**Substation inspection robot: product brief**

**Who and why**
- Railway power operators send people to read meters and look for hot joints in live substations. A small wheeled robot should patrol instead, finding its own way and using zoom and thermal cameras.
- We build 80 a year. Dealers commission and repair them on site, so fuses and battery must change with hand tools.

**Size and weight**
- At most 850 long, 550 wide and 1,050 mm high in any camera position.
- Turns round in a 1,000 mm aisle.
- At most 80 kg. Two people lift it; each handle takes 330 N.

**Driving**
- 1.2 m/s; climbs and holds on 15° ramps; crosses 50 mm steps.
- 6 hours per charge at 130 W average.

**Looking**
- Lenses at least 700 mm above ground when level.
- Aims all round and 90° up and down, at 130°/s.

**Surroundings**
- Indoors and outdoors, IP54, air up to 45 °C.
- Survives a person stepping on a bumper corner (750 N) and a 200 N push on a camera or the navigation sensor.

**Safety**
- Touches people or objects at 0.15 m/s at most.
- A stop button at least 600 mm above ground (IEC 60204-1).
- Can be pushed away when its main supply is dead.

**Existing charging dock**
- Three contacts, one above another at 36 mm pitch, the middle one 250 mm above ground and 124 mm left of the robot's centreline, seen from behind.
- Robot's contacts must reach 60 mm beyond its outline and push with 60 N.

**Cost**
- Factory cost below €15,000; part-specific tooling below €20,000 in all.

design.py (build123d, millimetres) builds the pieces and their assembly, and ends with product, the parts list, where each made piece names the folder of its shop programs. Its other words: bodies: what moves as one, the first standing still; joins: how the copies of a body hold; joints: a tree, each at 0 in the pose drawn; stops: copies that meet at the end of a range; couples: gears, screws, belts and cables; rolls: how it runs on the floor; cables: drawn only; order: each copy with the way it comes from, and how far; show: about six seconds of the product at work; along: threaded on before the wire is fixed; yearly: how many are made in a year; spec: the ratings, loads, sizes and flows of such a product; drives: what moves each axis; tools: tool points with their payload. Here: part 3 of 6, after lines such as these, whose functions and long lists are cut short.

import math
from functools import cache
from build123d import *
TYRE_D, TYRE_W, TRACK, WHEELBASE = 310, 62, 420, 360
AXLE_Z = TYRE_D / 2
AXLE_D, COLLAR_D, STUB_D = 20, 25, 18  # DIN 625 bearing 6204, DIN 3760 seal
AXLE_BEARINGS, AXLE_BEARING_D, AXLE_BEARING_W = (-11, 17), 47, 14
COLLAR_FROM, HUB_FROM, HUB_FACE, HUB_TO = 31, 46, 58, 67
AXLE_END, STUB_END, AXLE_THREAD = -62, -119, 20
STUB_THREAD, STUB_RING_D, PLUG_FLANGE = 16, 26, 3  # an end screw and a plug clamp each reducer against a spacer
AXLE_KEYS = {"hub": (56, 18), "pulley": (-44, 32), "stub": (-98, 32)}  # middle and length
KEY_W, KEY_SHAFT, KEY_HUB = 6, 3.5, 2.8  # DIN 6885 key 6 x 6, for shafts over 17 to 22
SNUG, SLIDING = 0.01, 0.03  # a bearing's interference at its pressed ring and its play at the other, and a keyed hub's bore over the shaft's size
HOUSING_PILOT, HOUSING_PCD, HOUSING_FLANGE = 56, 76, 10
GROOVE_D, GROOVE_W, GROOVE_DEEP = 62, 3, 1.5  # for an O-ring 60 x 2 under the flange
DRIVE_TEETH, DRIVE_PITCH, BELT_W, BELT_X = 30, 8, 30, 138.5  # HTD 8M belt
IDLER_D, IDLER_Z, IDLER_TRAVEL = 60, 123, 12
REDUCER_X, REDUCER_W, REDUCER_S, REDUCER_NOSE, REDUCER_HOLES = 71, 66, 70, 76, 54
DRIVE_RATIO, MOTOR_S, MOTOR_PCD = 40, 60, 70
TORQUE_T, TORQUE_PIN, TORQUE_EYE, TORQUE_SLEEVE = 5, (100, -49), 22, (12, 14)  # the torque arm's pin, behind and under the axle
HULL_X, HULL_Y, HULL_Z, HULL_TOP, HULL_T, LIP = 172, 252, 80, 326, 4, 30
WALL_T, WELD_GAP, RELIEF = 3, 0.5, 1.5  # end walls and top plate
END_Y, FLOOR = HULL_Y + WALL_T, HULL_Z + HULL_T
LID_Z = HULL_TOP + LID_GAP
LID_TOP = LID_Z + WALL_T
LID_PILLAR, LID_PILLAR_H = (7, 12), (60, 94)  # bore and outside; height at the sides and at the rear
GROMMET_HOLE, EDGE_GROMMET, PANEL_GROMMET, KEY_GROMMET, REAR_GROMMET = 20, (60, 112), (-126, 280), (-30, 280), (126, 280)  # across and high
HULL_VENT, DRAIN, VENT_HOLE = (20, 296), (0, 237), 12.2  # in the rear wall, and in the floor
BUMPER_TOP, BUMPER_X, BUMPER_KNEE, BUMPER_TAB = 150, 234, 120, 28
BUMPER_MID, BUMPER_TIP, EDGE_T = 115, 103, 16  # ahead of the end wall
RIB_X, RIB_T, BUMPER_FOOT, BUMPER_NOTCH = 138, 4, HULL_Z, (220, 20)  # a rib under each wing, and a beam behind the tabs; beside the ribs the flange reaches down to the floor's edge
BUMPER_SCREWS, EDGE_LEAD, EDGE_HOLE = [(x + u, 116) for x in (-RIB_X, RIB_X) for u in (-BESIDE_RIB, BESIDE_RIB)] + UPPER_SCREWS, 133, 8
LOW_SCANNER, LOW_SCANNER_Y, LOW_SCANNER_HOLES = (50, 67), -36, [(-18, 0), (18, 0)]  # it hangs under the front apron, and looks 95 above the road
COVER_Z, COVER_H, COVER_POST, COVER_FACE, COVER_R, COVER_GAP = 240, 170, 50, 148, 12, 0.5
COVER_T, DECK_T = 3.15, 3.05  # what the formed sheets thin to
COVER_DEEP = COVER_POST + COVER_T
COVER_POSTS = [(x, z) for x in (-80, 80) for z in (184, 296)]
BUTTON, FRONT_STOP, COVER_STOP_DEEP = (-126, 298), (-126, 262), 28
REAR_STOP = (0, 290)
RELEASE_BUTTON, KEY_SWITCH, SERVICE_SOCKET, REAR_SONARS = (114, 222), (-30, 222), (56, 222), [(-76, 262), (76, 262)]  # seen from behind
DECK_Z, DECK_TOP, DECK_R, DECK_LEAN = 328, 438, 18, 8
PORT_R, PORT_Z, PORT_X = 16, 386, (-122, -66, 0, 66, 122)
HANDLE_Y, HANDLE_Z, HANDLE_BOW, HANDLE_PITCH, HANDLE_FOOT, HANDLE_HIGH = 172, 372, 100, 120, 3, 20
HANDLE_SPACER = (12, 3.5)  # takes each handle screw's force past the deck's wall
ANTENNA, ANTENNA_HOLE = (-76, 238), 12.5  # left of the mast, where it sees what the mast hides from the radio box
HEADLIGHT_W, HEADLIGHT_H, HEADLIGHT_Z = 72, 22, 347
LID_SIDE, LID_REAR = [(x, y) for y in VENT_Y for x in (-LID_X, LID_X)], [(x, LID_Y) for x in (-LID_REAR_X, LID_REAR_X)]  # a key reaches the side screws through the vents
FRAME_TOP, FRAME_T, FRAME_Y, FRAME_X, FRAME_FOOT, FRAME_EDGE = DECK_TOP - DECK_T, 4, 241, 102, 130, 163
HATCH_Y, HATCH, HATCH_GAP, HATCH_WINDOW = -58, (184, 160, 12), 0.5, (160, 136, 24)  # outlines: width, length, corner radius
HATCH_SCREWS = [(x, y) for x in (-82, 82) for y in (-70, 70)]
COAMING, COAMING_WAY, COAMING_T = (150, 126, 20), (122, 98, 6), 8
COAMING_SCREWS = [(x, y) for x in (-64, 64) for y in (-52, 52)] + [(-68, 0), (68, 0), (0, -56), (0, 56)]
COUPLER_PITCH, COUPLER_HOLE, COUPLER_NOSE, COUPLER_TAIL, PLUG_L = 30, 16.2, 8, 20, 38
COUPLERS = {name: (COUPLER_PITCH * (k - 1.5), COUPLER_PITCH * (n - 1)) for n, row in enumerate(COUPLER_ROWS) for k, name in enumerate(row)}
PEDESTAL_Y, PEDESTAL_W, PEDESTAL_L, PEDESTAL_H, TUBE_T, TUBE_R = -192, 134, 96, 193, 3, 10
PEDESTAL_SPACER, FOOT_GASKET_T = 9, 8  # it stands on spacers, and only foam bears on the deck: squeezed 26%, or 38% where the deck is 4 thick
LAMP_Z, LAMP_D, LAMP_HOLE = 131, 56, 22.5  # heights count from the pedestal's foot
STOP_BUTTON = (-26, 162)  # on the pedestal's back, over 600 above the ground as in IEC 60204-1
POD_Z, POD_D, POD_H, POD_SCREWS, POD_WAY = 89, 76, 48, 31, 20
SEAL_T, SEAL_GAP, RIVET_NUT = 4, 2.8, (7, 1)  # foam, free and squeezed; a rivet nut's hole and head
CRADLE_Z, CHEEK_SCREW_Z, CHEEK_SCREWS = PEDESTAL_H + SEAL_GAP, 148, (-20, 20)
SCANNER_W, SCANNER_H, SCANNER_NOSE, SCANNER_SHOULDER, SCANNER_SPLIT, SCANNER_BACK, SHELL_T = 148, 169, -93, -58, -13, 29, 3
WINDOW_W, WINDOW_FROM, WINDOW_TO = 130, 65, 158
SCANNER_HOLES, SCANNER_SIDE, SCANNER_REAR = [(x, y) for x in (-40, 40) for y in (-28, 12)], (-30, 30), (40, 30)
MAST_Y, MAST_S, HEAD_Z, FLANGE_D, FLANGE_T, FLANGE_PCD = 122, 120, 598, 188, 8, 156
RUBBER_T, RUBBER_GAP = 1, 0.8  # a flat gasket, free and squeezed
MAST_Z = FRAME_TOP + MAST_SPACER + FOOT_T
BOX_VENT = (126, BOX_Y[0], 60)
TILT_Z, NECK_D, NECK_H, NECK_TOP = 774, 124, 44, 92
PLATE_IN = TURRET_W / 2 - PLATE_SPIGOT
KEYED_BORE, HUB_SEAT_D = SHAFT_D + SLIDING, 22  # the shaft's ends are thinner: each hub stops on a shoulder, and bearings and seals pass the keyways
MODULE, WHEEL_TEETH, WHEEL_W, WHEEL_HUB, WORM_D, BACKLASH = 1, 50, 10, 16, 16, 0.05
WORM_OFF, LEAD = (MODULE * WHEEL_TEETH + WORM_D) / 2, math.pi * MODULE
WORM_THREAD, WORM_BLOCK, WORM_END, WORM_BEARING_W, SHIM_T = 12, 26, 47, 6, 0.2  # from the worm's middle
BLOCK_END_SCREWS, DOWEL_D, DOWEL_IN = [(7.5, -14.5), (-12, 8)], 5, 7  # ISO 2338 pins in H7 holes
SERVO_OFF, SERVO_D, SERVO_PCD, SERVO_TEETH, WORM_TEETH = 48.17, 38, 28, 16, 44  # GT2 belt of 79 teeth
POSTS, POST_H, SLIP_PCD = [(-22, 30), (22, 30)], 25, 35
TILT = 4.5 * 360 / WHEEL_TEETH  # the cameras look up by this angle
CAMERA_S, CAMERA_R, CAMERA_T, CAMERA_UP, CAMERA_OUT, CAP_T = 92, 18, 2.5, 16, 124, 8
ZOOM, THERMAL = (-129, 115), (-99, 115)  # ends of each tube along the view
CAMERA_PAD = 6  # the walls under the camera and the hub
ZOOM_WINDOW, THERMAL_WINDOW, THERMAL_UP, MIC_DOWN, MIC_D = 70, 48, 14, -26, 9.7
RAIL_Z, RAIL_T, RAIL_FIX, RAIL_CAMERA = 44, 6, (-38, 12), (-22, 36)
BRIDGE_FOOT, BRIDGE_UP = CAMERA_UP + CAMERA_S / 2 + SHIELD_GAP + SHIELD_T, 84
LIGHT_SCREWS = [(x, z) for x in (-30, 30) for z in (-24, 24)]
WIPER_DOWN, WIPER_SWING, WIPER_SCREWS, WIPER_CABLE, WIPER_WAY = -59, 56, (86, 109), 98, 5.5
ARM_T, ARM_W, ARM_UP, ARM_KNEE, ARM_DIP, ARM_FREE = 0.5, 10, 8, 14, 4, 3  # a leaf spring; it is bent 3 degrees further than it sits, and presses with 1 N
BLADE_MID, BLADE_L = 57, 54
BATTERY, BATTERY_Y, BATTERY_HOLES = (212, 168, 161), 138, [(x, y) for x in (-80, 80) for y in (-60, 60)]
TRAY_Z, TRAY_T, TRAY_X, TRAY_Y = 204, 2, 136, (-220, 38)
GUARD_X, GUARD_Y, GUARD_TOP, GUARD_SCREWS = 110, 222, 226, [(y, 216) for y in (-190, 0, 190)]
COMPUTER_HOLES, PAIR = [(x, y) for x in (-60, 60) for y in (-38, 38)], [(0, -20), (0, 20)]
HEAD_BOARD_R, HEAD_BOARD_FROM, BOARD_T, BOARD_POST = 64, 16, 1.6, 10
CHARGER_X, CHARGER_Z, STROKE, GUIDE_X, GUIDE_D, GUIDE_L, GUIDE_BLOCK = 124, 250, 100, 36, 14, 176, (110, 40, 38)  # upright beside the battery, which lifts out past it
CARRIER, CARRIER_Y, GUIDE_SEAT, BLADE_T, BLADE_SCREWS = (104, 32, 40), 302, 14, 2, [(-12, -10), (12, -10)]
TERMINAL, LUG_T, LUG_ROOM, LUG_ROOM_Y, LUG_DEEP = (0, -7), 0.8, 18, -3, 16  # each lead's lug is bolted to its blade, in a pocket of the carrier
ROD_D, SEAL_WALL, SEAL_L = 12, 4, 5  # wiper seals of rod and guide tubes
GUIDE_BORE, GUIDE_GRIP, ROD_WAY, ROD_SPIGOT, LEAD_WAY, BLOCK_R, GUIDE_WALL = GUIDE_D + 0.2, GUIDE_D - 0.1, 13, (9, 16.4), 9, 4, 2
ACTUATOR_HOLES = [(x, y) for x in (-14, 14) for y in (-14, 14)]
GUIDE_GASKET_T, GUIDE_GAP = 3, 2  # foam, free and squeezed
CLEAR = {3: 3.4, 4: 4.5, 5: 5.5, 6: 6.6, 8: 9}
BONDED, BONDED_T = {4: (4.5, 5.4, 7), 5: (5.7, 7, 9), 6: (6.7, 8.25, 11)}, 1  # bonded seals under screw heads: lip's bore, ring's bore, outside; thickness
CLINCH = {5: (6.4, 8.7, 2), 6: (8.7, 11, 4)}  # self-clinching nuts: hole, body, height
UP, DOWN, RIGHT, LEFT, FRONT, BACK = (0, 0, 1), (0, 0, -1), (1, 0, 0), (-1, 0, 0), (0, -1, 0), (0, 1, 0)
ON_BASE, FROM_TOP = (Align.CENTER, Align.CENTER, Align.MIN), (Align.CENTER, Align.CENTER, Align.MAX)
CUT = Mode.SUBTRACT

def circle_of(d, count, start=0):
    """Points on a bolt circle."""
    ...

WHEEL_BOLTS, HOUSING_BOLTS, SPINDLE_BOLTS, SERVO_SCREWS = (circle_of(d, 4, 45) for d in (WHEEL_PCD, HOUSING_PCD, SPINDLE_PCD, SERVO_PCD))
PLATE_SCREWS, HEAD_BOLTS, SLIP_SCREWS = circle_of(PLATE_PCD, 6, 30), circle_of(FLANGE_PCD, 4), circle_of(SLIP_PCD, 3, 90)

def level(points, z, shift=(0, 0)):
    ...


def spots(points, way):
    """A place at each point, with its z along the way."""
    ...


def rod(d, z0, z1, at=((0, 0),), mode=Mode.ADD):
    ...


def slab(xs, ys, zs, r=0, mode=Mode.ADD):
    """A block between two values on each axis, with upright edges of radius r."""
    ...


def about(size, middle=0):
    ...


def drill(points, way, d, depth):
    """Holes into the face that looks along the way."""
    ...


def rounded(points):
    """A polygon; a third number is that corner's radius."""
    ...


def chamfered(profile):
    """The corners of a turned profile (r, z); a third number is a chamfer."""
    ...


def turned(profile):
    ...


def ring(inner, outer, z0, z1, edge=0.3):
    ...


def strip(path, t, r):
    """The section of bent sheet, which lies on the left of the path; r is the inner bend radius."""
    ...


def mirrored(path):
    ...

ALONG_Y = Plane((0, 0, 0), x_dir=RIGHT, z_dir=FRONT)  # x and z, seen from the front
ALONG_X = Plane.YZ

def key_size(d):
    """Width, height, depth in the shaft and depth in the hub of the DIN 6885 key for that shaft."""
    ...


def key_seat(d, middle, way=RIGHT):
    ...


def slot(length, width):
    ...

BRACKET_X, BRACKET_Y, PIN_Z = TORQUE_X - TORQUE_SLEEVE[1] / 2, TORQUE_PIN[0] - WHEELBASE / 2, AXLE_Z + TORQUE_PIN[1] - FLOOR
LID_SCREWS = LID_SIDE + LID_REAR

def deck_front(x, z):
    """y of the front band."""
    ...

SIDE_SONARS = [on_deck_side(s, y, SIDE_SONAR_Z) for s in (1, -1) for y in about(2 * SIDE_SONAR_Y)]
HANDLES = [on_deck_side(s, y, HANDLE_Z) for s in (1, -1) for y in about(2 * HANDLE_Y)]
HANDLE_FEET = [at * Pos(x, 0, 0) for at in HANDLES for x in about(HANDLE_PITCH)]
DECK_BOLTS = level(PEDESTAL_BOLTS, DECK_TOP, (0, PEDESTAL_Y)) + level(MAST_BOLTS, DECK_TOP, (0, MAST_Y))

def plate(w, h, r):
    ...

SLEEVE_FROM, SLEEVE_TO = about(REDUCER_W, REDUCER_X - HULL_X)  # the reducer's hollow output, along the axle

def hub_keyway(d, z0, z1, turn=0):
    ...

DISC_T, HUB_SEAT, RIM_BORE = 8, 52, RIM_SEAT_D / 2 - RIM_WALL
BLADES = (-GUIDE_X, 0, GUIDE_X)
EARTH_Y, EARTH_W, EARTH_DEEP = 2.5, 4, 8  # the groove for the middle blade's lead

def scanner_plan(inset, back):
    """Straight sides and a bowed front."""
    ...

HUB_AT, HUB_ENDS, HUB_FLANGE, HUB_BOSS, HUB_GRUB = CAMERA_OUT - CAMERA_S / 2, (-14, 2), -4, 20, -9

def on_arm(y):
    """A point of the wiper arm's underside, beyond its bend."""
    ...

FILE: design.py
@cache
def make_sleeve(inner, outer, length):
    """A plain washer, ring, disc or self-clinching standoff."""
    with BuildPart() as sleeve:
        rod(outer, 0, length)
        if inner:
            rod(inner, 0, length, mode=CUT)
    return sleeve.part


@cache
def make_dowel(length):
    with BuildPart() as pin:
        turned([(0, 0), (DOWEL_D / 2, 0, 0.5), (DOWEL_D / 2, length, 0.5), (0, length)])
    return pin.part


@cache
def make_lock_nut():
    """ISO 10511 M4."""
    with BuildPart() as nut:
        with BuildSketch():
            RegularPolygon(3.5, 6, major_radius=False)
        extrude(amount=3.2)
        rod(6.5, 3.2, 5)
        rod(4, 0, 5, mode=CUT)
    return nut.part


@cache
def make_lug():
    """A ring terminal under a blade, with its barrel square to its tongue."""
    with BuildPart() as lug:
        rod(8, -LUG_T, 0, [TERMINAL])
        slab(about(4.6), (TERMINAL[1], 0), (-LUG_T, 0))
        rod(4.6, -9, 0)
        rod(4.3, -LUG_T, 0, [TERMINAL], CUT)
        rod(3.5, -9, -2, mode=CUT)
    return lug.part


@cache
def make_torque_bush():
    """The rubber of a bonded mount, pushed into the torque arm up to its flange."""
    r, eye, half, neck = TORQUE_SLEEVE[0] / 2, TORQUE_EYE / 2, TORQUE_SLEEVE[1] / 2 - 1, TORQUE_T / 2
    with BuildPart() as bush:
        turned([(r, -half), (eye, -half, 1.5), (eye, neck), (eye + 3, neck), (eye + 3, half, 1.5), (r, half)])
    return bush.part


@cache
def make_seal_lip(m):
    """The rubber inside a bonded seal's ring; it stands 0.15 proud on each side."""
    r, w = BONDED[m][0] / 2, BONDED[m][1] / 2 - 0.01
    under = [(r, 0.3 * BONDED_T), (r + 0.25 * (w - r), -0.15), (r + 0.5 * (w - r), -0.15), (w, 0)]
    with BuildPart() as lip:
        turned(under + [(x, BONDED_T - z) for x, z in under[::-1]])
    return lip.part


@cache
def make_clinch_nut(m):
    shank, body, high = CLINCH[m]
    with BuildPart() as nut:
        turned([(m / 2, -0.9), (shank / 2, -0.9), (shank / 2, 0), (body / 2, 0), (body / 2, high), (m / 2, high)])
    return nut.part


@cache
def make_standoff(m, flats, length, stud):
    with BuildPart() as post:
        with BuildSketch():
            RegularPolygon(flats / 2, 6, major_radius=False)
        extrude(amount=length)
        rod(m, length - min(3 * m, length - 2), length, mode=CUT)
        rod(m, *((-stud, 0) if stud else (0, 3 * m)), mode=Mode.ADD if stud else CUT)
    return post.part


@cache
def make_inner_ring(bore, outside, width):
    return make_sleeve(bore, bore + 0.32 * (outside - bore), width)


@cache
def make_outer_ring(bore, outside, width):
    """With the balls and both seals."""
    near, far = bore / 2 + 0.16 * (outside - bore) + 0.04, outside / 2 - 0.16 * (outside - bore)
    with BuildPart() as race:
        turned([(near, 0.3), (far, 0.3), (far, 0), (outside / 2, 0), (outside / 2, width), (far, width), (far, width - 0.3), (near, width - 0.3)])
    return race.part


def worm_race(play):
    """The track of a worm bearing's balls, which takes the worm's thrust."""
    r, middle = 5.2 + play, WORM_BEARING_W / 2
    return [(r + 0.6, middle - 1.5 + play), (r, middle - 1.5 + play), (r, middle + 1.5 - play), (r + 0.6, middle + 1.5 - play)]


@cache
def make_worm_inner_ring():
    with BuildPart() as race:
        turned([(4, 0), (5.8, 0), *worm_race(0), (5.8, WORM_BEARING_W), (4, WORM_BEARING_W)])
    return race.part


@cache
def make_worm_outer_ring():
    """With the balls."""
    with BuildPart() as race:
        turned([(5.84, 0.3), *worm_race(0.04), (5.84, WORM_BEARING_W - 0.3), (7.7, WORM_BEARING_W - 0.3), (7.7, WORM_BEARING_W), (9.5, WORM_BEARING_W), (9.5, 0), (7.7, 0), (7.7, 0.3)])
    return race.part


@cache
def make_shaft_seal(d, outside, w):
    """DIN 3760 AS: the air side is z = 0."""
    r, h = d / 2, (outside - d) / 2
    case = [(0.93, 0), (1, 0.1), (1, 0.9), (0.93, 1), (0.8, 1), (0.8, 0.28)]
    lips = [(0.3, 0.28), (0.3, 0.56), (0.38, 0.66), (0.3, 0.95), (0.23, 0.95), (0, 0.72), (0.2, 0.25), (0, 0.1), (0, 0.04), (0.22, 0)]
    with BuildPart() as seal:
        turned([(r + a * h, b * w) for a, b in case] + [(r + a * w, b * w) for a, b in lips])
    return seal.part


@cache
def make_o_ring(bore, cord):
    with BuildPart() as seal:
        Torus((bore + cord) / 2, cord / 2)
    return seal.part


@cache
def make_circlip(floor, t, wide, inward=False):
    """DIN 471 on a shaft or, inward, DIN 472 in a bore, as it lies on its groove's floor; the gap is at -y."""
    s, r, gap = -1 if inward else 1, floor / 2, 0.08 * floor
    lugs = [(x, -math.sqrt((r + s * 0.7 * wide) ** 2 - x * x)) for x in about(2 * gap + 1.3 * wide)]
    with BuildPart() as clip:
        with BuildSketch():
            if inward:
                Circle(r)
            with Locations((0, s * 0.2 * wide)):
                Circle(r + s * 0.8 * wide, mode=CUT if inward else Mode.ADD)
            with Locations(*lugs):
                Circle(0.66 * wide)
                Circle(0.25 * wide, mode=CUT)
            if not inward:
                Circle(r, mode=CUT)
            Rectangle(2 * gap, floor, align=(Align.CENTER, Align.MAX), mode=CUT)
        extrude(amount=t)
    return clip.part


@cache
def make_key(d, length):
    wide, high, *_ = key_size(d)
    with BuildPart() as key:
        extrude(slot(length, wide), high)
    return key.part


BELTS = {8: (1.55, 0.69, [(0.96, 3.17), (2.2, 2.0), (2.9, 0)]), 2: (0.38, 0.254, [(0.3, 0.65), (0.64, 0)])}  # HTD 8M and GT2: back, land, half a tooth


def toothed_belt(wheels, pitch, width, start):
    """A belt anticlockwise round wheels (x, y, pitch radius; negative for an idler on its back), with a tooth at the angle start on the first."""
    back, land, tooth = BELTS[pitch]
    legs, normals = [], []
    for (x0, y0, r0), (x1, y1, r1) in zip(wheels, wheels[1:] + wheels[:1]):
        normals.append(math.atan2(y1 - y0, x1 - x0) - math.acos((r0 - r1) / math.hypot(x1 - x0, y1 - y0)))
    for (x, y, r), (x1, y1, r1), a, b in zip(wheels, wheels[1:] + wheels[:1], normals[-1:] + normals[:-1], normals):
        sweep = (b - a) % math.tau if r > 0 else -((a - b) % math.tau)
        legs += [(r * sweep, (x, y, r, a), (x, y, r, a + sweep)), (math.sqrt((x1 - x) ** 2 + (y1 - y) ** 2 - (r1 - r) ** 2), (x, y, r, b), (x1, y1, r1, b))]
    total = sum(leg[0] for leg in legs)

    def on(leg, share, out):
        x, y, r, a = (p + (q - p) * share for p, q in zip(leg[1], leg[2]))
        return x + (r + out) * math.cos(a), y + (r + out) * math.sin(a), -width / 2

    def along(s, out):
        s = (s + wheels[0][2] * ((math.radians(start) - normals[-1]) % math.tau)) % total
        for leg in legs:
            if s <= leg[0]:
                return on(leg, s / leg[0], out)
            s -= leg[0]

    count = round(total / pitch)
    first = round(0.68 * count)  # the stretch lies in the idler's run
    inner = [along(k * pitch + u, -land - h) for k in range(first - count, first) for u, h in [(-u, h) for u, h in tooth[::-1]] + tooth]
    outer = [Edge.make_line(on(leg, 0, back), on(leg, 1, back)) if k % 2 else Edge.make_three_point_arc(*[on(leg, f, back) for f in (0, 0.5, 1)]) for k, leg in enumerate(legs)]
    with BuildPart() as belt:
        extrude(Face(Wire(outer), [Wire.make_polygon(inner)]), width, dir=UP)
    return belt.part


@cache
def make_drive_belt():
    r = DRIVE_TEETH * DRIVE_PITCH / math.tau
    return toothed_belt([(WHEELBASE, 0, r), (0, 0, r), (WHEELBASE / 2, IDLER_Z - AXLE_Z, -IDLER_D / 2 - BELTS[DRIVE_PITCH][0])], DRIVE_PITCH, BELT_W, 90)


@cache
def make_head_belt():
    return toothed_belt([(0, 0, WORM_TEETH * 2 / math.tau), (SERVO_OFF, 0, SERVO_TEETH * 2 / math.tau)], 2, 6, 180)


def pulley(teeth, pitch, bore, hub, hub_l, face, flange, flange_t, screw):
    """Its hub stands on z = 0; a groove and the set screw lie on +x. One pulley of each belt has no flanges, and the belt slides on to it."""
    _, land, tooth = BELTS[pitch]
    r, top = teeth * pitch / math.tau - land - 0.01, hub_l + 2 * flange_t + face
    gap = [(u + 0.03 * pitch, h and h + 0.03 * pitch) for u, h in tooth]
    corners = [((r - h) * math.cos(a), (r - h) * math.sin(a)) for k in range(teeth) for u, h in [(-u, h) for u, h in gap[::-1]] + gap for a in [k * math.tau / teeth + u / r]]
    extrude(Pos(0, 0, hub_l + flange_t) * rounded(corners), face, dir=UP)
    rod(hub, 0, hub_l)
    rod(flange or hub, hub_l, hub_l + flange_t)
    rod(flange or hub, top - flange_t, top)
    rod(bore, 0, top, mode=CUT)
    drill([(hub / 2, 0, hub_l / 2)], RIGHT, screw, hub / 2)


@cache
def make_drive_pulley(flange):
    with BuildPart() as wheel:
        pulley(DRIVE_TEETH, DRIVE_PITCH, AXLE_D + SLIDING, 44, 11, BELT_W + 2, flange, 1.5, 6)
        hub_keyway(AXLE_D, 0, 46)
    return wheel.part


@cache
def make_worm_pulley():
    with BuildPart() as wheel:
        pulley(WORM_TEETH, 2, 8 + SLIDING, 18, 7, 7, 0, 1, 4)
    return wheel.part


@cache
def make_servo_pulley():
    with BuildPart() as wheel:
        pulley(SERVO_TEETH, 2, 5, 13, 6, 7, 13, 1, 3)
    return wheel.part


SEALS = {  # where each cable passes, and its diameter
    "Lead seal": [(0, 0, 3)], "Twin seal": [(0, -3.5, 3), (0, 3.5, 3)], "Panel seal": [(0, 4, 2.5), (0, -4, 3)], "Rear seal": [(3, -3, 3), (-4, 0, 4), (3, 3, 2)]}


@cache
def make_cable_seal(name):
    """A split grommet: each cable is laid in through a slit, after its plug has passed the empty hole; the hole squeezes it shut."""
    r = GROMMET_HOLE / 2 + 0.7
    with BuildPart() as grommet:
        turned([(0, -WALL_T - 2), (r + 1.5, -WALL_T - 2, 1), (r + 1.5, -WALL_T), (r, -WALL_T), (r, 0), (r + 3, 0), (r + 3, 2, 1), (0, 2)])
        for x, y, d in SEALS[name]:
            rod(d, -WALL_T - 2, 2, [(x, y)], CUT)
            with Locations(Pos(x, y) * Rot(0, 0, math.degrees(math.atan2(y, x)))):
                Box(2 * r, 0.05, 4 * WALL_T, align=(Align.MIN, Align.CENTER, Align.CENTER), mode=CUT)
    return grommet.part


TUBE_BUSH_L, EARTH_WAY = 10, (-2, EARTH_Y)


@cache
def make_tube_bush(earth):
    """Closes a guide tube round its leads."""
    with BuildPart() as bush:
        rod(GUIDE_D - 2 * GUIDE_WALL, 0, TUBE_BUSH_L)
        rod(3.5, 0, TUBE_BUSH_L, mode=CUT)
        if earth:
            rod(2, 0, TUBE_BUSH_L, [EARTH_WAY], CUT)
    return bush.part


@cache
def make_rivet_nut():
    """M5, before its neck is folded."""
    with BuildPart() as nut:
        turned([(2.5, -12), (3.45, -12, 0.4), (3.45, 0), (5, 0), (5, RIVET_NUT[1]), (2.8, RIVET_NUT[1]), (2.8, -6.5), (2.5, -6.5)])
    return nut.part


# ---- Bought units
IDLER_FROM = HULL_X - HULL_T - BELT_X - BELT_W / 2 - 2


@cache
def make_idler_stud():
    with BuildPart() as stud:
        turned([(4, 0), (18, 0), (18, 4, 0.5), (11, 4), (11, IDLER_FROM - 0.2), (8, IDLER_FROM - 0.2), (8, IDLER_FROM + BELT_W + 4.2), (10, IDLER_FROM + BELT_W + 4.2), (10, IDLER_FROM + BELT_W + 6), (0, IDLER_FROM + BELT_W + 6), (0, 16), (4, 16)])
    return stud.part


@cache
def make_reducer_case():
    """The output runs along x, and the motor lies toward +y."""
    with BuildPart() as case:
        extrude(ALONG_X * plate(REDUCER_S, REDUCER_S, 8), REDUCER_W / 2, both=True)
        with Locations(*spots([(0, 0, 0)], BACK)):
            Cylinder(MOTOR_S / 2 - 1, REDUCER_NOSE - 12, align=ON_BASE)
        extrude(ALONG_Y.offset(-REDUCER_NOSE) * plate(MOTOR_S, MOTOR_S, 4), 12)
        drill([(REDUCER_W / 2, 0, 0)], RIGHT, 30.1, REDUCER_W)
        drill([(0, REDUCER_NOSE, 0)], BACK, 50, 3)
        drill([(0, REDUCER_NOSE, 0)], BACK, 24.1, REDUCER_NOSE)
        drill([(6.1, 0, 0)], RIGHT, 48.2, 12.2)  # room of the bevel wheel
        drill([(0, REDUCER_NOSE - 35.9, 0)], BACK, 44.2, 10.2)  # room of the planetary stages
        for x, y, z, way, depth in REDUCER_THREADS:
            drill([(x, y, z)], way, 5, depth)
    return case.part


REDUCER_THREADS = [(s * REDUCER_W / 2, y, z, (s, 0, 0), 12) for s in (1, -1) for y in about(REDUCER_HOLES) for z in about(REDUCER_HOLES)] + [(x, REDUCER_NOSE, z, BACK, 12) for x, z in circle_of(MOTOR_PCD, 4, 45)]


@cache
def make_reducer_output():
    with BuildPart() as sleeve:
        turned(ring(STUB_D, 30, *about(REDUCER_W)))
        turned(ring(29, 48, -6, 6))
        hub_keyway(STUB_D, *about(REDUCER_W))
    return sleeve.part


@cache
def make_reducer_input():
    """In the motor's frame: its flange is z = 0, and its shaft points to +z."""
    with BuildPart() as sleeve:
        turned([(7, 6), (12, 6), (12, 36), (22, 36), (22, 46), (12, 46), (12, REDUCER_NOSE - 24.2, 2), (0, REDUCER_NOSE - 24.2), (0, 31), (7, 31)])
        slab((0, 9.3), (-2.5, 2.5), (6, 31), mode=CUT)
    return sleeve.part


MOTOR_L, BRAKE_L, ENCODER_L = 86, 34, 24


def motor_section(z0, z1):
    """A length of the motor, relieved at the corners for its screws."""
    near, far = MOTOR_S / 2 - 11, MOTOR_S / 2
    extrude(Pos(0, 0, z0) * rounded([p for x, y in ((1, 1), (-1, 1), (-1, -1), (1, -1)) for p in [(x * far, y * near), (x * near, y * near, 3), (x * near, y * far)][::x * y]]), z1 - z0, dir=UP)


@cache
def make_drive_motor():
    with BuildPart() as motor:
        slab(about(MOTOR_S), about(MOTOR_S), (-7, 0), 4)
        motor_section(-MOTOR_L, -7)
        rod(49.96, 0, 3)
        rod(14.1, -20, 3, mode=CUT)
        rod(44.1, -MOTOR_L, -20, mode=CUT)
        rod(CLEAR[5], -7, 0, circle_of(MOTOR_PCD, 4, 45), CUT)
        slab((MOTOR_S / 2, MOTOR_S / 2 + 12), (-9, 9), (-MOTOR_L, 24 - MOTOR_L), 2)  # power and brake socket
    return motor.part


@cache
def make_drive_rotor():
    with BuildPart() as rotor:
        turned([(0, 0.1 - MOTOR_L), (22, 0.1 - MOTOR_L), (22, -20.1), (7, -20.1), (7, 30, 0.5), (0, 30)])
        slab((0, 9), (-2.5, 2.5), (8, 28))  # key
    return rotor.part


@cache
def make_drive_brake():
    with BuildPart() as brake:
        motor_section(-MOTOR_L - BRAKE_L, -MOTOR_L)
    return brake.part


@cache
def make_drive_encoder():
    back = -MOTOR_L - BRAKE_L
    with BuildPart() as encoder:
        turned([(0, back - ENCODER_L), (27, back - ENCODER_L, 3), (27, back), (0, back)])
        slab((20, MOTOR_S / 2 + 6), (-7, 7), (back - 18, back - 4), 2)  # socket
    return encoder.part


@cache
def make_head_motor():
    with BuildPart() as motor:
        turned([(0, -72), (15, -72, 1), (15, -64), (SERVO_D / 2, -64, 0.5), (SERVO_D / 2, 0, 0.5), (8, 0), (8, 2), (2.55, 2), (2.55, -8), (12.05, -8), (12.05, -58), (0, -58)])
        drill(level(SERVO_SCREWS, 0), UP, 3, 6.5)
    return motor.part


@cache
def make_head_rotor():
    with BuildPart() as rotor:
        turned([(0, -57.9), (12, -57.9), (12, -8.1), (2.5, -8.1), (2.5, WORM_END - WORM_BLOCK, 0.3), (0, WORM_END - WORM_BLOCK)])
        slab((2, 3), (-3, 3), (3.5, WORM_END - WORM_BLOCK), mode=CUT)
    return rotor.part


@cache
def make_encoder_reader():
    with BuildPart() as reader:
        slab((-27, 27), (15, 35), (0, 8), 3)
        rod(39, 0, 8, mode=CUT)
        rod(CLEAR[3], 0, 8, POSTS, CUT)
    return reader.part


@cache
def make_encoder_ring():
    with BuildPart() as magnet:
        rod(38, 0, 8)
        rod(KEYED_BORE, 0, 8, mode=CUT)
        drill([(19, 0, 4)], RIGHT, 3, 8)
    return magnet.part

SLIP_STUB, SLIP_TOP, SLIP_GRIP = 7.8, 11, 7  # a soft sleeve in the spindle turns the rotor's stub and lets it float


@cache
def make_slip_ring_case():
    with BuildPart() as case:
        turned([(0, -29), (11, -29, 1), (11, -2.5), (21, -2.5), (21, 0), (SLIP_STUB / 2 + 0.1, 0), (SLIP_STUB / 2 + 0.1, -4), (8.05, -4), (8.05, -26), (0, -26)])
        rod(CLEAR[3], -2.5, 0, SLIP_SCREWS, CUT)
    return case.part


@cache
def make_slip_ring_rotor():
    with BuildPart() as rotor:
        turned([(0, -25.9), (8, -25.9), (8, -4.1), (SLIP_STUB / 2, -4.1), (SLIP_STUB / 2, SLIP_TOP, 0.5), (0, SLIP_TOP)])
    return rotor.part


UNITS = {  # size, holes underneath and their thread, cooling fins, terminals in each row, and how far these lie off the middle
    "Battery": (BATTERY, BATTERY_HOLES, 6, 0, [8], -60), "Computer": ((150, 100, 46), COMPUTER_HOLES, 4, 15, [10, 2], 0), "Converter": ((70, 100, 34), PAIR, 4, 7, [2], 0),
    "Wheel driver": ((70, 104, 34), PAIR, 4, 7, [5, 1], 0), "Contactor": ((48, 62, 56), PAIR, 4, 0, [4], 0), "Safety relay": ((58, 84, 70), PAIR, 4, 0, [4, 4, 4], 0),
    "Inertial unit": ((44, 56, 22), PAIR, 4, 0, [1], 0), "Release unit": ((46, 100, 40), PAIR, 4, 0, [4], 0)}
ROW = 14


def terminals(name):
    (_, length, high), *_, rows, aside = UNITS[name]
    return [(aside + 10 * k - 5 * count + 5, length / 2 - 10 - ROW * n, high + 5) for n, count in enumerate(rows) for k in range(count)]


@cache
def make_cased_unit(name):
    """It stands on z = 0, with rows of sockets on top toward +y."""
    (w, length, high), holes, m, fins, rows, aside = UNITS[name]
    with BuildPart() as case:
        slab(about(w), about(length), (0, high), 4)
        for k in range(fins):
            slab(about(w / fins / 2, (k + 0.5) * w / fins - w / 2), (-length / 2, length / 2 - 8 - ROW * len(rows)), (high - 7, high), mode=CUT)
        for n, count in enumerate(rows):
            slab(about(10 * count, aside), about(12, length / 2 - 10 - ROW * n), (high, high + 9))
        drill([(x, y, z + 4) for x, y, z in terminals(name)], UP, 7, 4)
        drill(level(holes, 0), DOWN, m, 2.5 * m)
        if name == "Battery":  # its lifting strap
            extrude(ALONG_Y * strip([(-75, high), (-60, high), (-45, high + 25), (45, high + 25), (60, high), (75, high)], 2, 8), 12, both=True)
    return case.part


@cache
def make_wireless_bridge():
    with BuildPart() as module:
        slab(about(66), about(52), (0, 16), 3)
        slab((-30, -14), (-26, -8), (16, 28), 1)  # sockets of the network and the second antenna
        rod(6, 16, 41, [(20, 14)])  # upright dipole
    return module.part


ACTUATOR_L, ACTUATOR_ROOM = 212, 112


@cache
def make_push_rod_case():
    with BuildPart() as case:
        slab(about(38), about(38), (-10, 0), 4)
        turned([(0, -ACTUATOR_L), (14, -ACTUATOR_L, 2), (14, -10), (0, -10)])
        rod(ROD_D + 0.1, -10, 0, mode=CUT)
        rod(20.1, -10 - ACTUATOR_ROOM, -10, mode=CUT)
        rod(4, -10, 0, ACTUATOR_HOLES, CUT)
    return case.part


ROD_END = CARRIER_Y - HULL_Y
ROD_TIP = ROD_END + ROD_SPIGOT[1]


@cache
def make_push_rod():
    low = -10 - ACTUATOR_ROOM
    with BuildPart() as ram:
        turned([(0, low), (10, low), (10, -10 - STROKE), (ROD_D / 2, -10 - STROKE), (ROD_D / 2, ROD_END, 0.5), (ROD_SPIGOT[0] / 2, ROD_END), (ROD_SPIGOT[0] / 2, ROD_TIP, 0.3), (3, ROD_TIP), (3, ROD_TIP - 16), (0, ROD_TIP - 16)])
    return ram.part


@cache
def make_panel_part(head_d, head_h, barrel, deep, dome=1):
    """A lamp, button, socket or sensor that seats on z = 0, with a threaded barrel behind it."""
    with BuildPart() as unit:
        revolve(Plane.XZ * rounded([(0, -deep), (barrel / 2 - 1.5, -deep), (barrel / 2 - 1.5, -12), (barrel / 2, -12), (barrel / 2, 0), (head_d / 2, 0), (head_d / 2, head_h, dome), (0, head_h)]), Axis.Z)
        if dome <= 1:
            turned_groove = Plane.XZ * rounded(chamfered(ring(barrel - 5, barrel - 3.5, head_h - 0.8, head_h + 1)))
            revolve(turned_groove, Axis.Z, mode=CUT)
    return unit.part


@cache
def make_panel_nut(barrel):
    with BuildPart() as nut:
        with BuildSketch():
            RegularPolygon(barrel / 2 + 2.5, 6, major_radius=False)
            Circle(barrel / 2, mode=CUT)
        extrude(amount=4)
    return nut.part


@cache
def make_cover_stop():
    """A stop button in one body, with a mushroom of 29."""
    with BuildPart() as button:
        revolve(Plane.XZ * rounded([(0, -COVER_STOP_DEEP), (7, -COVER_STOP_DEEP), (7, -12), (8, -12), (8, 0), (10, 0), (10, 5), (7, 5), (7, 10), (14.5, 10, 1), (14.5, 20, 7), (0, 20)]), Axis.Z)
    return button.part


@cache
def make_coupler(thread_d):
    """A feed-through with a socket at each end; its flange seats on z = 0, over its O-ring."""
    r = thread_d / 2
    with BuildPart() as coupler:
        turned([(0, 4 - COUPLER_TAIL), (5, 4 - COUPLER_TAIL), (5, -COUPLER_TAIL), (7, -COUPLER_TAIL), (7, -12), (8, -12), (8, 0), (11, 0), (11, 3, 0.5), (r + 1.5, 3), (r + 1.5, COUPLER_NOSE),
                (r, COUPLER_NOSE), (r, 1), (0, 1)])
    return coupler.part


@cache
def make_cable_plug(thread_d):
    """Screwed into a coupler up to z = 0."""
    r = thread_d / 2
    with BuildPart() as plug:
        turned([(0, 2 - COUPLER_NOSE), (r, 2 - COUPLER_NOSE, 0.5), (r, 0), (r + 1.5, 0), (r + 1.5, 12, 0.5), (r + 0.5, 12), (r + 0.5, PLUG_L - 12), (r - 1.5, PLUG_L), (0, PLUG_L)])
    return plug.part


@cache
def make_stop_head():
    with BuildPart() as head:
        revolve(Plane.XZ * rounded([(0, 11), (9, 11), (9, 20), (20, 20, 1.5), (20, 39, 9.5), (0, 39)]), Axis.Z)
    return head.part


@cache
def make_contact_blocks():
    with BuildPart() as blocks:
        slab(about(29.5), about(29.5), (-19, -13), 2)
        for x in (-5, 5):
            slab(about(9.7, x), about(38), (-47, -19))
    return blocks.part


@cache
def make_handle():
    half, high = HANDLE_BOW / 2, HANDLE_HIGH
    with BuildPart() as handle:
        with BuildLine(Plane.XZ) as bow:
            FilletPolyline((-half, 0), (-half, high), (half, high), (half, 0), radius=9)
        with BuildSketch():
            with Locations((-half, 0)):
                Circle(4.5)
        sweep(path=bow.line)
        for s in (1, -1):
            extrude(Pos(s * (HANDLE_BOW + HANDLE_PITCH) / 4, 0) * slot((HANDLE_PITCH - HANDLE_BOW) / 2 + 14, 14), HANDLE_FOOT)
        rod(CLEAR[5], 0, HANDLE_FOOT, [(x, 0) for x in about(HANDLE_PITCH)], CUT)
    return handle.part


@cache
def make_headlight():
    with BuildPart() as light:
        extrude(plate(HEADLIGHT_W - 0.1, HEADLIGHT_H - 0.1, 5), 16, dir=DOWN)
        fillet(light.edges().group_by(Axis.Z)[-1], 1)
    return light.part


@cache
def make_speaker():
    with BuildPart() as speaker:
        turned([(0, -16), (14, -16), (14, -8), (23, -3), (25, -3), (25, 0), (22, 0), (7, -5), (0, -3)])
    return speaker.part


@cache
def make_scanner_body():
    with BuildPart() as body:
        extrude(scanner_plan(SHELL_T + 0.02, SCANNER_BACK - SHELL_T), WINDOW_FROM - 3, dir=UP)
        slab(about(SCANNER_W - 10), (SCANNER_SPLIT + 5, SCANNER_BACK - SHELL_T), (WINDOW_FROM - 3, SCANNER_H - 5))
        for x, y, z, way, m in SCANNER_THREADS:
            drill([(x, y, z)], way, m, 12)
        rod(16, -8, 0)  # M12 socket
    return body.part


SCANNER_THREADS = ([(x, y, 0, DOWN, 5) for x, y in SCANNER_HOLES] + [(s * (SCANNER_W / 2 - SHELL_T), *SCANNER_SIDE, (s, 0, 0), 4) for s in (1, -1)]
                   + [(x, SCANNER_BACK - SHELL_T, SCANNER_REAR[1], BACK, 4) for x in about(2 * SCANNER_REAR[0])])


@cache
def make_scanner_window():
    with BuildPart() as window:
        loft([Pos(0, 0, z) * scanner_plan(inset, SCANNER_SPLIT + 5) for z, inset in ((WINDOW_FROM - 3, 8), (SCANNER_H - 5, 4))])
    return window.part


def camera_core(w, high, up, z0, z1, lens, nose):
    """A camera module in its tube's frame, with a foot on the rail."""
    foot = CAMERA_PAD + RAIL_T - CAMERA_S / 2
    with BuildPart() as core:
        slab(about(w), about(high, up), (z0, z1), 3)
        slab(about(24), (foot, up), (RAIL_Z + RAIL_CAMERA[0] - 7, RAIL_Z + RAIL_CAMERA[1] + 5))
        rod(lens, z1, nose, [(0, up)])
        rod(lens - 6, nose - 2, nose, [(0, up)], CUT)
        drill([(0, foot, RAIL_Z + z) for z in RAIL_CAMERA], FRONT, 4, 9)
    return core.part


@cache
def make_zoom_camera():
    return camera_core(54, 60, 0, 10, 90, 48, ZOOM[1] - 5)


@cache
def make_thermal_camera():
    return camera_core(46, 46, THERMAL_UP, 16, 78, 36, THERMAL[1] - 5)


@cache
def make_low_scanner():
    """It hangs from z = 0, with its window at the lower end."""
    side, high = LOW_SCANNER
    with BuildPart() as scanner:
        slab(about(side), about(side), (-high / 2, 0), 5)
        turned([(0, -high), (side / 2 - 5, -high, 2), (side / 2 - 1, -high / 2), (0, -high / 2)])
        drill(level(LOW_SCANNER_HOLES, 0), UP, 4, 9)
    return scanner.part


def make_gland(bore):
    """An M12 fitting whose thread points to -z: a cable gland or, without a bore, a breather with a membrane."""
    with BuildPart() as gland:
        with BuildSketch():
            RegularPolygon(7.5, 6, major_radius=False)
        extrude(amount=4)
        turned([(0, -7), (6, -7), (6, 0), (7, 0), (7, 14 if bore else 7, 2), (0, 14 if bore else 7)])
        if bore:
            rod(bore, -7, 14, mode=CUT)
    return gland.part


LIGHT_L, LIGHT_W, LIGHT_H = 126, 76, 32


@cache
def make_fill_light():
    with BuildPart() as light:
        extrude(Pos(0, 0, LIGHT_H / 2) * (ALONG_X * plate(LIGHT_W, LIGHT_H, 9)), LIGHT_L / 2, both=True)
        for y in range(-24, 25, 8):
            slab((-LIGHT_L / 2, 20), about(3, y), (LIGHT_H - 3, LIGHT_H), mode=CUT)
        extrude(Pos(LIGHT_L / 2, 0, LIGHT_H / 2) * (ALONG_X * plate(LIGHT_W - 10, LIGHT_H - 10, 5)), -3, mode=CUT)
        drill(level(LIGHT_SCREWS, 0), DOWN, 4, 9)
    return light.part


@cache
def make_light_glass():
    with BuildPart() as glass:
        extrude(Pos(LIGHT_L / 2, 0, LIGHT_H / 2) * (ALONG_X * plate(LIGHT_W - 10, LIGHT_H - 10, 5)), -3)
    return glass.part


ZOOM_FACE = ZOOM[1] + RUBBER_GAP + CAP_T
ARM_Z, ARM_FLATS = ZOOM_FACE + ARM_UP, ARM_T - 0.1


@cache
def make_wiper_motor():
    """In the zoom tube's frame."""
    top = -CAMERA_S / 2
    with BuildPart() as case:
        slab(about(44), (top - 26, top), (WIPER_SCREWS[0] - 8, ZOOM_FACE), 4)
        drill([(0, WIPER_DOWN, ZOOM_FACE)], UP, 8.1, 10)
        drill([(0, top - 26, z) for z in WIPER_SCREWS], FRONT, CLEAR[4], 26)
        drill([(0, top - 26, z) for z in WIPER_SCREWS], FRONT, 8, 6)
    return case.part


@cache
def make_wiper_shaft():
    with BuildPart() as shaft:
        rod(8, ZOOM_FACE - 9.9, ARM_Z)
        with BuildSketch(Plane.XY.offset(ARM_Z)):
            Circle(3)
            Rectangle(4.5, 7, mode=Mode.INTERSECT)
        extrude(amount=ARM_FLATS)
        rod(3, ARM_Z - 7, ARM_Z + ARM_FLATS, mode=CUT)
    return shaft.part


@cache
def make_wiper_blade():
    """A lip on a stiff back, which rocks on a rubber saddle at its middle; the lip is pressed 0.2 on to the glass."""
    half = [(0.3, -ARM_UP - 0.2), (1, 2 - ARM_UP), (2.5, 2 - ARM_UP), (2.5, 3.5 - ARM_UP)]
    near, far = about(4, BLADE_MID)
    with BuildPart() as blade:
        extrude(ALONG_Y.offset(-BLADE_MID) * rounded(half + mirrored(half)), BLADE_L / 2, both=True)
        extrude(ALONG_X * rounded([(near, half[-1][1]), (far, half[-1][1]), on_arm(far), on_arm(near)]), half[-1][0], both=True)
    return blade.part


# ---- Where the copies lie
def on(frames, *places):
    """Each of the places in each of the frames."""
    return [frame * place for frame in frames for place in places]


def lifted(*heights):
    return [Pos(0, 0, z) for z in heights]


SIDES, FLIP, HERE = (1, -1), Rot(0, 180, 0), Location()
CORNERS = [Plane((s * HULL_X, y, AXLE_Z), x_dir=UP, z_dir=(s, 0, 0)).location for y in about(WHEELBASE) for s in SIDES]  # front right, front left, rear right, rear left
ENDS = [Rot(0, 0, turn) * Pos(0, -END_Y, 0) for turn in (0, 180)]
COVERS = on(ENDS, Pos(0, 0, COVER_Z) * ALONG_Y.location)
CHARGER = ENDS[1] * Pos(-CHARGER_X, 0, CHARGER_Z) * ALONG_Y.location * Rot(0, 0, 90)
CARRIER_AT = CHARGER * Pos(0, 0, CARRIER_Y - END_Y)
BLOCK_AT, ACTUATOR_AT = on([CHARGER], *lifted(GUIDE_GAP, -WALL_T))
BLOCK_FACE, BLADE_AT = BLOCK_AT * Pos(0, 0, GUIDE_BLOCK[2]), on([CARRIER_AT], *[Pos(x, 0, CARRIER[2]) for x in BLADES])
MOTORS = [Plane((s * REDUCER_X, REDUCER_NOSE - WHEELBASE / 2, AXLE_Z), x_dir=(-s, 0, 0), z_dir=FRONT).location for s in SIDES]
BRACKETS = [Pos(s * BRACKET_X, BRACKET_Y, FLOOR) * Rot(0, 0, 90 - 90 * s) for s in SIDES]
TORQUE_PINS = on(BRACKETS, *spots([(0, 0, PIN_Z)], RIGHT))
GUARDS = [Rot(0, 0, 90 - 90 * s) for s in SIDES]
GUARD_SEATS = on(GUARDS, *spots([(HULL_X, y, z) for y, z in GUARD_SCREWS], RIGHT))
IDLERS = [Plane((s * (HULL_X - HULL_T), 0, IDLER_Z), z_dir=(-s, 0, 0)).location for s in SIDES]
PEDESTAL, BUMPERS = Pos(0, PEDESTAL_Y, FRAME_TOP + PEDESTAL_SPACER), on(ENDS, *lifted(BUMPER_TOP))
LOW_SCANNER_AT, HATCH_AT, COAMING_AT = BUMPERS[0] * Pos(0, LOW_SCANNER_Y, -WALL_T), Pos(0, HATCH_Y, FRAME_TOP), Pos(0, HATCH_Y, LID_TOP)
PANEL_TOP = COAMING_AT * Pos(0, 0, COAMING_T + RUBBER_GAP + WALL_T)
LINKS, LOOMS = ([PANEL_TOP * Pos(*at) for name, at in COUPLERS.items() if name.endswith("link") == ethernet] for ethernet in (True, False))
PODS = [PEDESTAL * Plane((s * PEDESTAL_W / 2, 0, POD_Z), x_dir=UP, z_dir=(s, 0, 0)).location for s in SIDES]
SCANNER = PEDESTAL * Pos(0, 0, CRADLE_Z + WALL_T)
PORTS = [Pos(x, deck_front(x, PORT_Z) + 0.3, PORT_Z) for x in PORT_X]
MAST, PAN = Pos(0, MAST_Y, MAST_Z), Pos(0, MAST_Y, HEAD_Z)
TILT_AXIS = Pos(0, MAST_Y, TILT_Z) * Rot(90, 0, 0)
TILTED = TILT_AXIS * Rot(0, 0, TILT)  # x is the view, y is up
END_PLATES = on([TILT_AXIS, TILT_AXIS * FLIP], Pos(0, 0, PLATE_IN))
DRIVES = on([PAN, END_PLATES[0]], Pos(0, 0, -WHEEL_HUB))  # pan, tilt
WORM_AXES = on(DRIVES, Pos(0, -WORM_OFF, 0) * Rot(0, 90, 0))
WORMS = [at * Rot(0, 0, turn * WHEEL_TEETH) for at, turn in zip(WORM_AXES, (0, TILT))]
WORM_WHEELS = [at * Rot(0, 0, 90 + turn) for at, turn in zip(DRIVES, (0, TILT))]
SERVOS = on(WORM_AXES, Pos(SERVO_OFF, 0, WORM_BLOCK))
ROTORS = on(SERVOS, Rot(0, 0, 180 / SERVO_TEETH))
READER_Z = WHEEL_HUB - POST_H - 8
SLIP_RING = DRIVES[0] * Pos(0, 0, READER_Z - WALL_T)
HEAD_BOARD = END_PLATES[1] * Pos(0, 0, -BOARD_POST) * FLIP
HUBS = on([TILTED, TILTED * FLIP], Pos(0, 0, HUB_AT))
CAMERAS = [TILTED * Pos(0, CAMERA_UP, s * CAMERA_OUT) * Rot(0, 90, 0) for s in SIDES]  # thermal, zoom
FRONT_CAPS = [at * Pos(0, 0, ends[1] + RUBBER_GAP) for at, ends in zip(CAMERAS, (THERMAL, ZOOM))]
REAR_CAPS = [at * Pos(0, 0, ends[0] - RUBBER_GAP) * FLIP for at, ends in zip(CAMERAS, (THERMAL, ZOOM))]
ON_RIB = Plane((0, CAMERA_PAD - CAMERA_S / 2, RAIL_Z), x_dir=RIGHT, z_dir=BACK).location
BRIDGE = TILTED * Pos(0, BRIDGE_FOOT, 0) * Rot(-90, 0, 0)
LIGHT = BRIDGE * Pos(0, 0, BRIDGE_UP - BRIDGE_FOOT + WALL_T)
WIPER = CAMERAS[1] * Pos(0, WIPER_DOWN, 0) * Rot(0, 0, WIPER_SWING / 2)
TRAY_TOP = TRAY_Z + TRAY_T
BEHIND, IN_DECK, IN_PEDESTAL = (Pos(0, 0, -wall) * FLIP for wall in (COVER_T, DECK_T, TUBE_T))


def on_cover(end, point):
    return [COVERS[end] * Pos(point[0], point[1] - COVER_Z, COVER_DEEP)]


def on_wall(end, point):
    return [ENDS[end] * Pos(point[0], 0, point[1]) * ALONG_Y.location]


PILLARS = spots(level(LID_SIDE, LID_TOP + FRAME_T), UP), spots(level(LID_REAR, LID_TOP), UP)
LID_SEATS = [at for feet, high in zip(PILLARS, LID_PILLAR_H) for at in on(feet, *lifted(high))]
STOP_AT = on([PEDESTAL], *spots([(STOP_BUTTON[0], PEDESTAL_L / 2, STOP_BUTTON[1])], BACK))
VENTS = on_wall(1, HULL_VENT) + on([MAST], *spots([BOX_VENT], FRONT))
BACK_SONARS = [at for p in REAR_SONARS for at in on_cover(1, p)]
CHEEKS = on([PEDESTAL], *[at for s in SIDES for at in spots([(s * PEDESTAL_W / 2, y, CHEEK_SCREW_Z) for y in CHEEK_SCREWS], (s, 0, 0))])
LAMP = on([PEDESTAL], *spots([(0, -PEDESTAL_L / 2, LAMP_Z)], FRONT))
AT = {
    "Hull": [HERE], "Front wall": ENDS[:1], "Rear wall": ENDS[1:],
    "Lid nut": spots(level(LID_SIDE, HULL_TOP - HULL_T) + level(LID_REAR, HULL_TOP - WALL_T), DOWN),
    "Bumper nut": on(ENDS, *spots([(x, WALL_T, z) for x, z in BUMPER_SCREWS], BACK)), "Post nut": on(ENDS, *spots([(x, WALL_T, z) for x, z in COVER_POSTS], BACK)),
    "Lead seal": on_wall(1, EDGE_GROMMET), "Twin seal": on_wall(0, EDGE_GROMMET) + on_wall(1, KEY_GROMMET), "Panel seal": on_wall(0, PANEL_GROMMET), "Rear seal": on_wall(1, REAR_GROMMET),
    "Vent plug": VENTS, "Vent nut": on(VENTS, Pos(0, 0, -WALL_T) * FLIP), "Drain plug": spots(level([DRAIN], HULL_Z), DOWN), "Lid pillar": PILLARS[0], "Rear lid pillar": PILLARS[1],
    "Coaming": [COAMING_AT], "Coaming gasket": on([COAMING_AT], *lifted(COAMING_T)), "Connector plate": on([PANEL_TOP], *lifted(-WALL_T)), "Coaming screw": on([PANEL_TOP], *spots(level(COAMING_SCREWS, 0), UP)),
    "Network coupler": LINKS, "Loom coupler": LOOMS, "Coupler nut": on(LINKS + LOOMS, Pos(0, 0, -WALL_T) * FLIP), "Network plug": on(LINKS, *lifted(COUPLER_NOSE)), "Loom plug": on(LOOMS, *lifted(COUPLER_NOSE)),
    "Hatch": [HATCH_AT], "Hatch screw": on([HATCH_AT], *spots(level(HATCH_SCREWS, WALL_T), UP)), "Hatch nut": on([HATCH_AT], *spots(level(HATCH_SCREWS, -FRAME_T), DOWN)),
    "Hull gasket": lifted(HULL_TOP), "Lid spacer": spots(level(LID_SCREWS, HULL_TOP), UP), "Top plate": lifted(LID_Z), "Deck frame": [HERE],
    "Frame nut": spots([(x, y, FRAME_TOP - FRAME_T) for x, y, _ in DECK_BOLTS], DOWN), "Handle nut": on(HANDLE_FEET, Pos(0, 0, -DECK_T - FRAME_T) * FLIP),
    "Lid screw": on(LID_SEATS[:4], *lifted(BONDED_T)), "Rear lid screw": on(LID_SEATS[4:], *lifted(BONDED_T)),
    "Bumper": BUMPERS, "Safety edge": BUMPERS, "Bumper beam": BUMPERS, "Bumper rib": on(BUMPERS, *[Pos(x - RIB_T / 2, 0, 0) * ALONG_X.location for x in about(2 * RIB_X)]),
    "Edge bush": on(BUMPERS, *spots([(EDGE_GROMMET[0], WALL_T + RIB_T - BUMPER_MID, EDGE_LEAD - BUMPER_TOP)], BACK)),
    "Low scanner": [LOW_SCANNER_AT], "Low scanner screw": on([LOW_SCANNER_AT], *spots(level(LOW_SCANNER_HOLES, WALL_T), UP)),
    "Bumper screw": on(ENDS, *spots([(x, -WALL_T, z) for x, z in BUMPER_SCREWS], FRONT)),
    "Front cover": COVERS[:1], "Rear cover": COVERS[1:],
    "Cover post": on(COVERS, *[Pos(x, z - COVER_Z, 0) for x, z in COVER_POSTS]), "Cover screw": [at for end in (0, 1) for p in COVER_POSTS for at in on_cover(end, p)],
    "Power button": on_cover(0, BUTTON), "Power button nut": on(on_cover(0, BUTTON), BEHIND),
    "Cover stop": on_cover(0, FRONT_STOP) + on_cover(1, REAR_STOP), "Service socket": on_cover(1, SERVICE_SOCKET),
    "Small panel nut": on(on_cover(0, FRONT_STOP) + on_cover(1, SERVICE_SOCKET) + on_cover(1, REAR_STOP), BEHIND),
    "Stop button": STOP_AT, "Stop button head": STOP_AT, "Stop button contacts": STOP_AT, "Main switch": on_cover(1, KEY_SWITCH), "Release button": on_cover(1, RELEASE_BUTTON),
    "Large panel nut": on(on_cover(1, RELEASE_BUTTON) + on_cover(1, KEY_SWITCH), BEHIND) + on(LAMP + STOP_AT, IN_PEDESTAL), "Rear sonar": BACK_SONARS,
    # deck
    "Deck": [HERE], "Sonar pod": PORTS, "Front sonar": on(PORTS, *spots([(0, 24, 7.6)], FRONT)), "Side sonar": SIDE_SONARS, "Sonar nut": on(SIDE_SONARS, IN_DECK) + on(BACK_SONARS, BEHIND),
    "Finger cup": [Plane(at.position, x_dir=(0, at.position.X, 0), z_dir=(at.position.X, 0, 0)).location for at in HANDLES],
    "Antenna": [Pos(*ANTENNA, DECK_TOP)], "Antenna nut": [Pos(*ANTENNA, DECK_TOP) * IN_DECK],
    "Headlight": [Pos(0, deck_front(0, HEADLIGHT_Z) - 2.5, HEADLIGHT_Z) * ALONG_Y.location],
    "Handle spacer": on(HANDLE_FEET, *lifted(-DECK_T)), "Handle": on(HANDLES, *lifted(HANDLE_SPACER[1] - DECK_T)), "Handle screw": on(HANDLE_FEET, *lifted(HANDLE_SPACER[1] - DECK_T + HANDLE_FOOT)),
    "Pedestal spacer": spots([(x, y, FRAME_TOP) for x, y, _ in DECK_BOLTS[:4]], UP), "Mast spacer": spots([(x, y, FRAME_TOP) for x, y, _ in DECK_BOLTS[4:]], UP),
    # axles and wheels
    "Bearing housing": CORNERS, "Housing seal": on(CORNERS, *lifted(GROOVE_DEEP / 2)), "Housing screw": on(CORNERS, *spots(level(HOUSING_BOLTS, HOUSING_FLANGE), UP)), "Housing nut": on(CORNERS, *spots(level(HOUSING_BOLTS, -HULL_T), DOWN)),
    "Axle bearing outer": on(CORNERS, *lifted(*AXLE_BEARINGS)), "Axle bearing inner": on(CORNERS, *lifted(*AXLE_BEARINGS)),
    "Axle spacer": on(CORNERS, *lifted(AXLE_BEARINGS[0] + AXLE_BEARING_W)), "Housing circlip": on(CORNERS, *lifted(COLLAR_FROM)),
    "Axle seal": on(CORNERS, Pos(0, 0, HUB_FROM - 3) * FLIP), "Front axle": CORNERS[:2], "Rear axle": CORNERS[2:], "Axle circlip": on(CORNERS, *lifted(AXLE_BEARINGS[0] - 1.2)),
    "Hub key": on(CORNERS, key_seat(AXLE_D, AXLE_KEYS["hub"][0])), "Pulley key": on(CORNERS, key_seat(AXLE_D, AXLE_KEYS["pulley"][0])),
    "Reducer key": on(CORNERS[:2], key_seat(STUB_D, AXLE_KEYS["stub"][0])),
    "Stub spacer": on(CORNERS[:2], *lifted(SLEEVE_TO)), "Reducer plug": on(CORNERS[:2], *lifted(SLEEVE_FROM)), "Stub screw": on(CORNERS[:2], Pos(0, 0, SLEEVE_FROM - PLUG_FLANGE) * FLIP),
    "Drive pulley": on(CORNERS[:2], *lifted(AXLE_END)), "Rear pulley": on(CORNERS[2:], *lifted(AXLE_END)), "Pulley set screw": on(CORNERS, *spots([(AXLE_D / 2 + KEY_W - KEY_SHAFT + 10, 0, AXLE_END + 5.5)], RIGHT)),
    "Wheel hub": CORNERS, "Hub washer": on(CORNERS, *lifted(HUB_TO)), "Hub screw": on(CORNERS, *lifted(HUB_TO + 2.5)),
    "Rim": CORNERS, "Tyre": CORNERS, "Wheel bolt": on(CORNERS, *spots(level(WHEEL_BOLTS, HUB_FACE + DISC_T), UP)),
    "Drive belt": [Pos(s * BELT_X, -WHEELBASE / 2, AXLE_Z) * ALONG_X.location for s in SIDES],
    "Idler stud": IDLERS, "Idler roller": on(IDLERS, *lifted(IDLER_FROM)), "Idler washer": on(IDLERS, Pos(0, 0, -HULL_T) * FLIP), "Idler screw": on(IDLERS, Pos(0, 0, -HULL_T - 2.5) * FLIP),
    "Reducer case": [Pos(s * REDUCER_X, -WHEELBASE / 2, AXLE_Z) for s in SIDES], "Reducer output": on(CORNERS[:2], *lifted(REDUCER_X - HULL_X)), "Reducer input": MOTORS,
    "Drive motor": MOTORS, "Drive rotor": MOTORS, "Drive brake": MOTORS, "Drive encoder": MOTORS, "Motor screw": on(MOTORS, *spots(level(circle_of(MOTOR_PCD, 4, 45), -7), DOWN)),
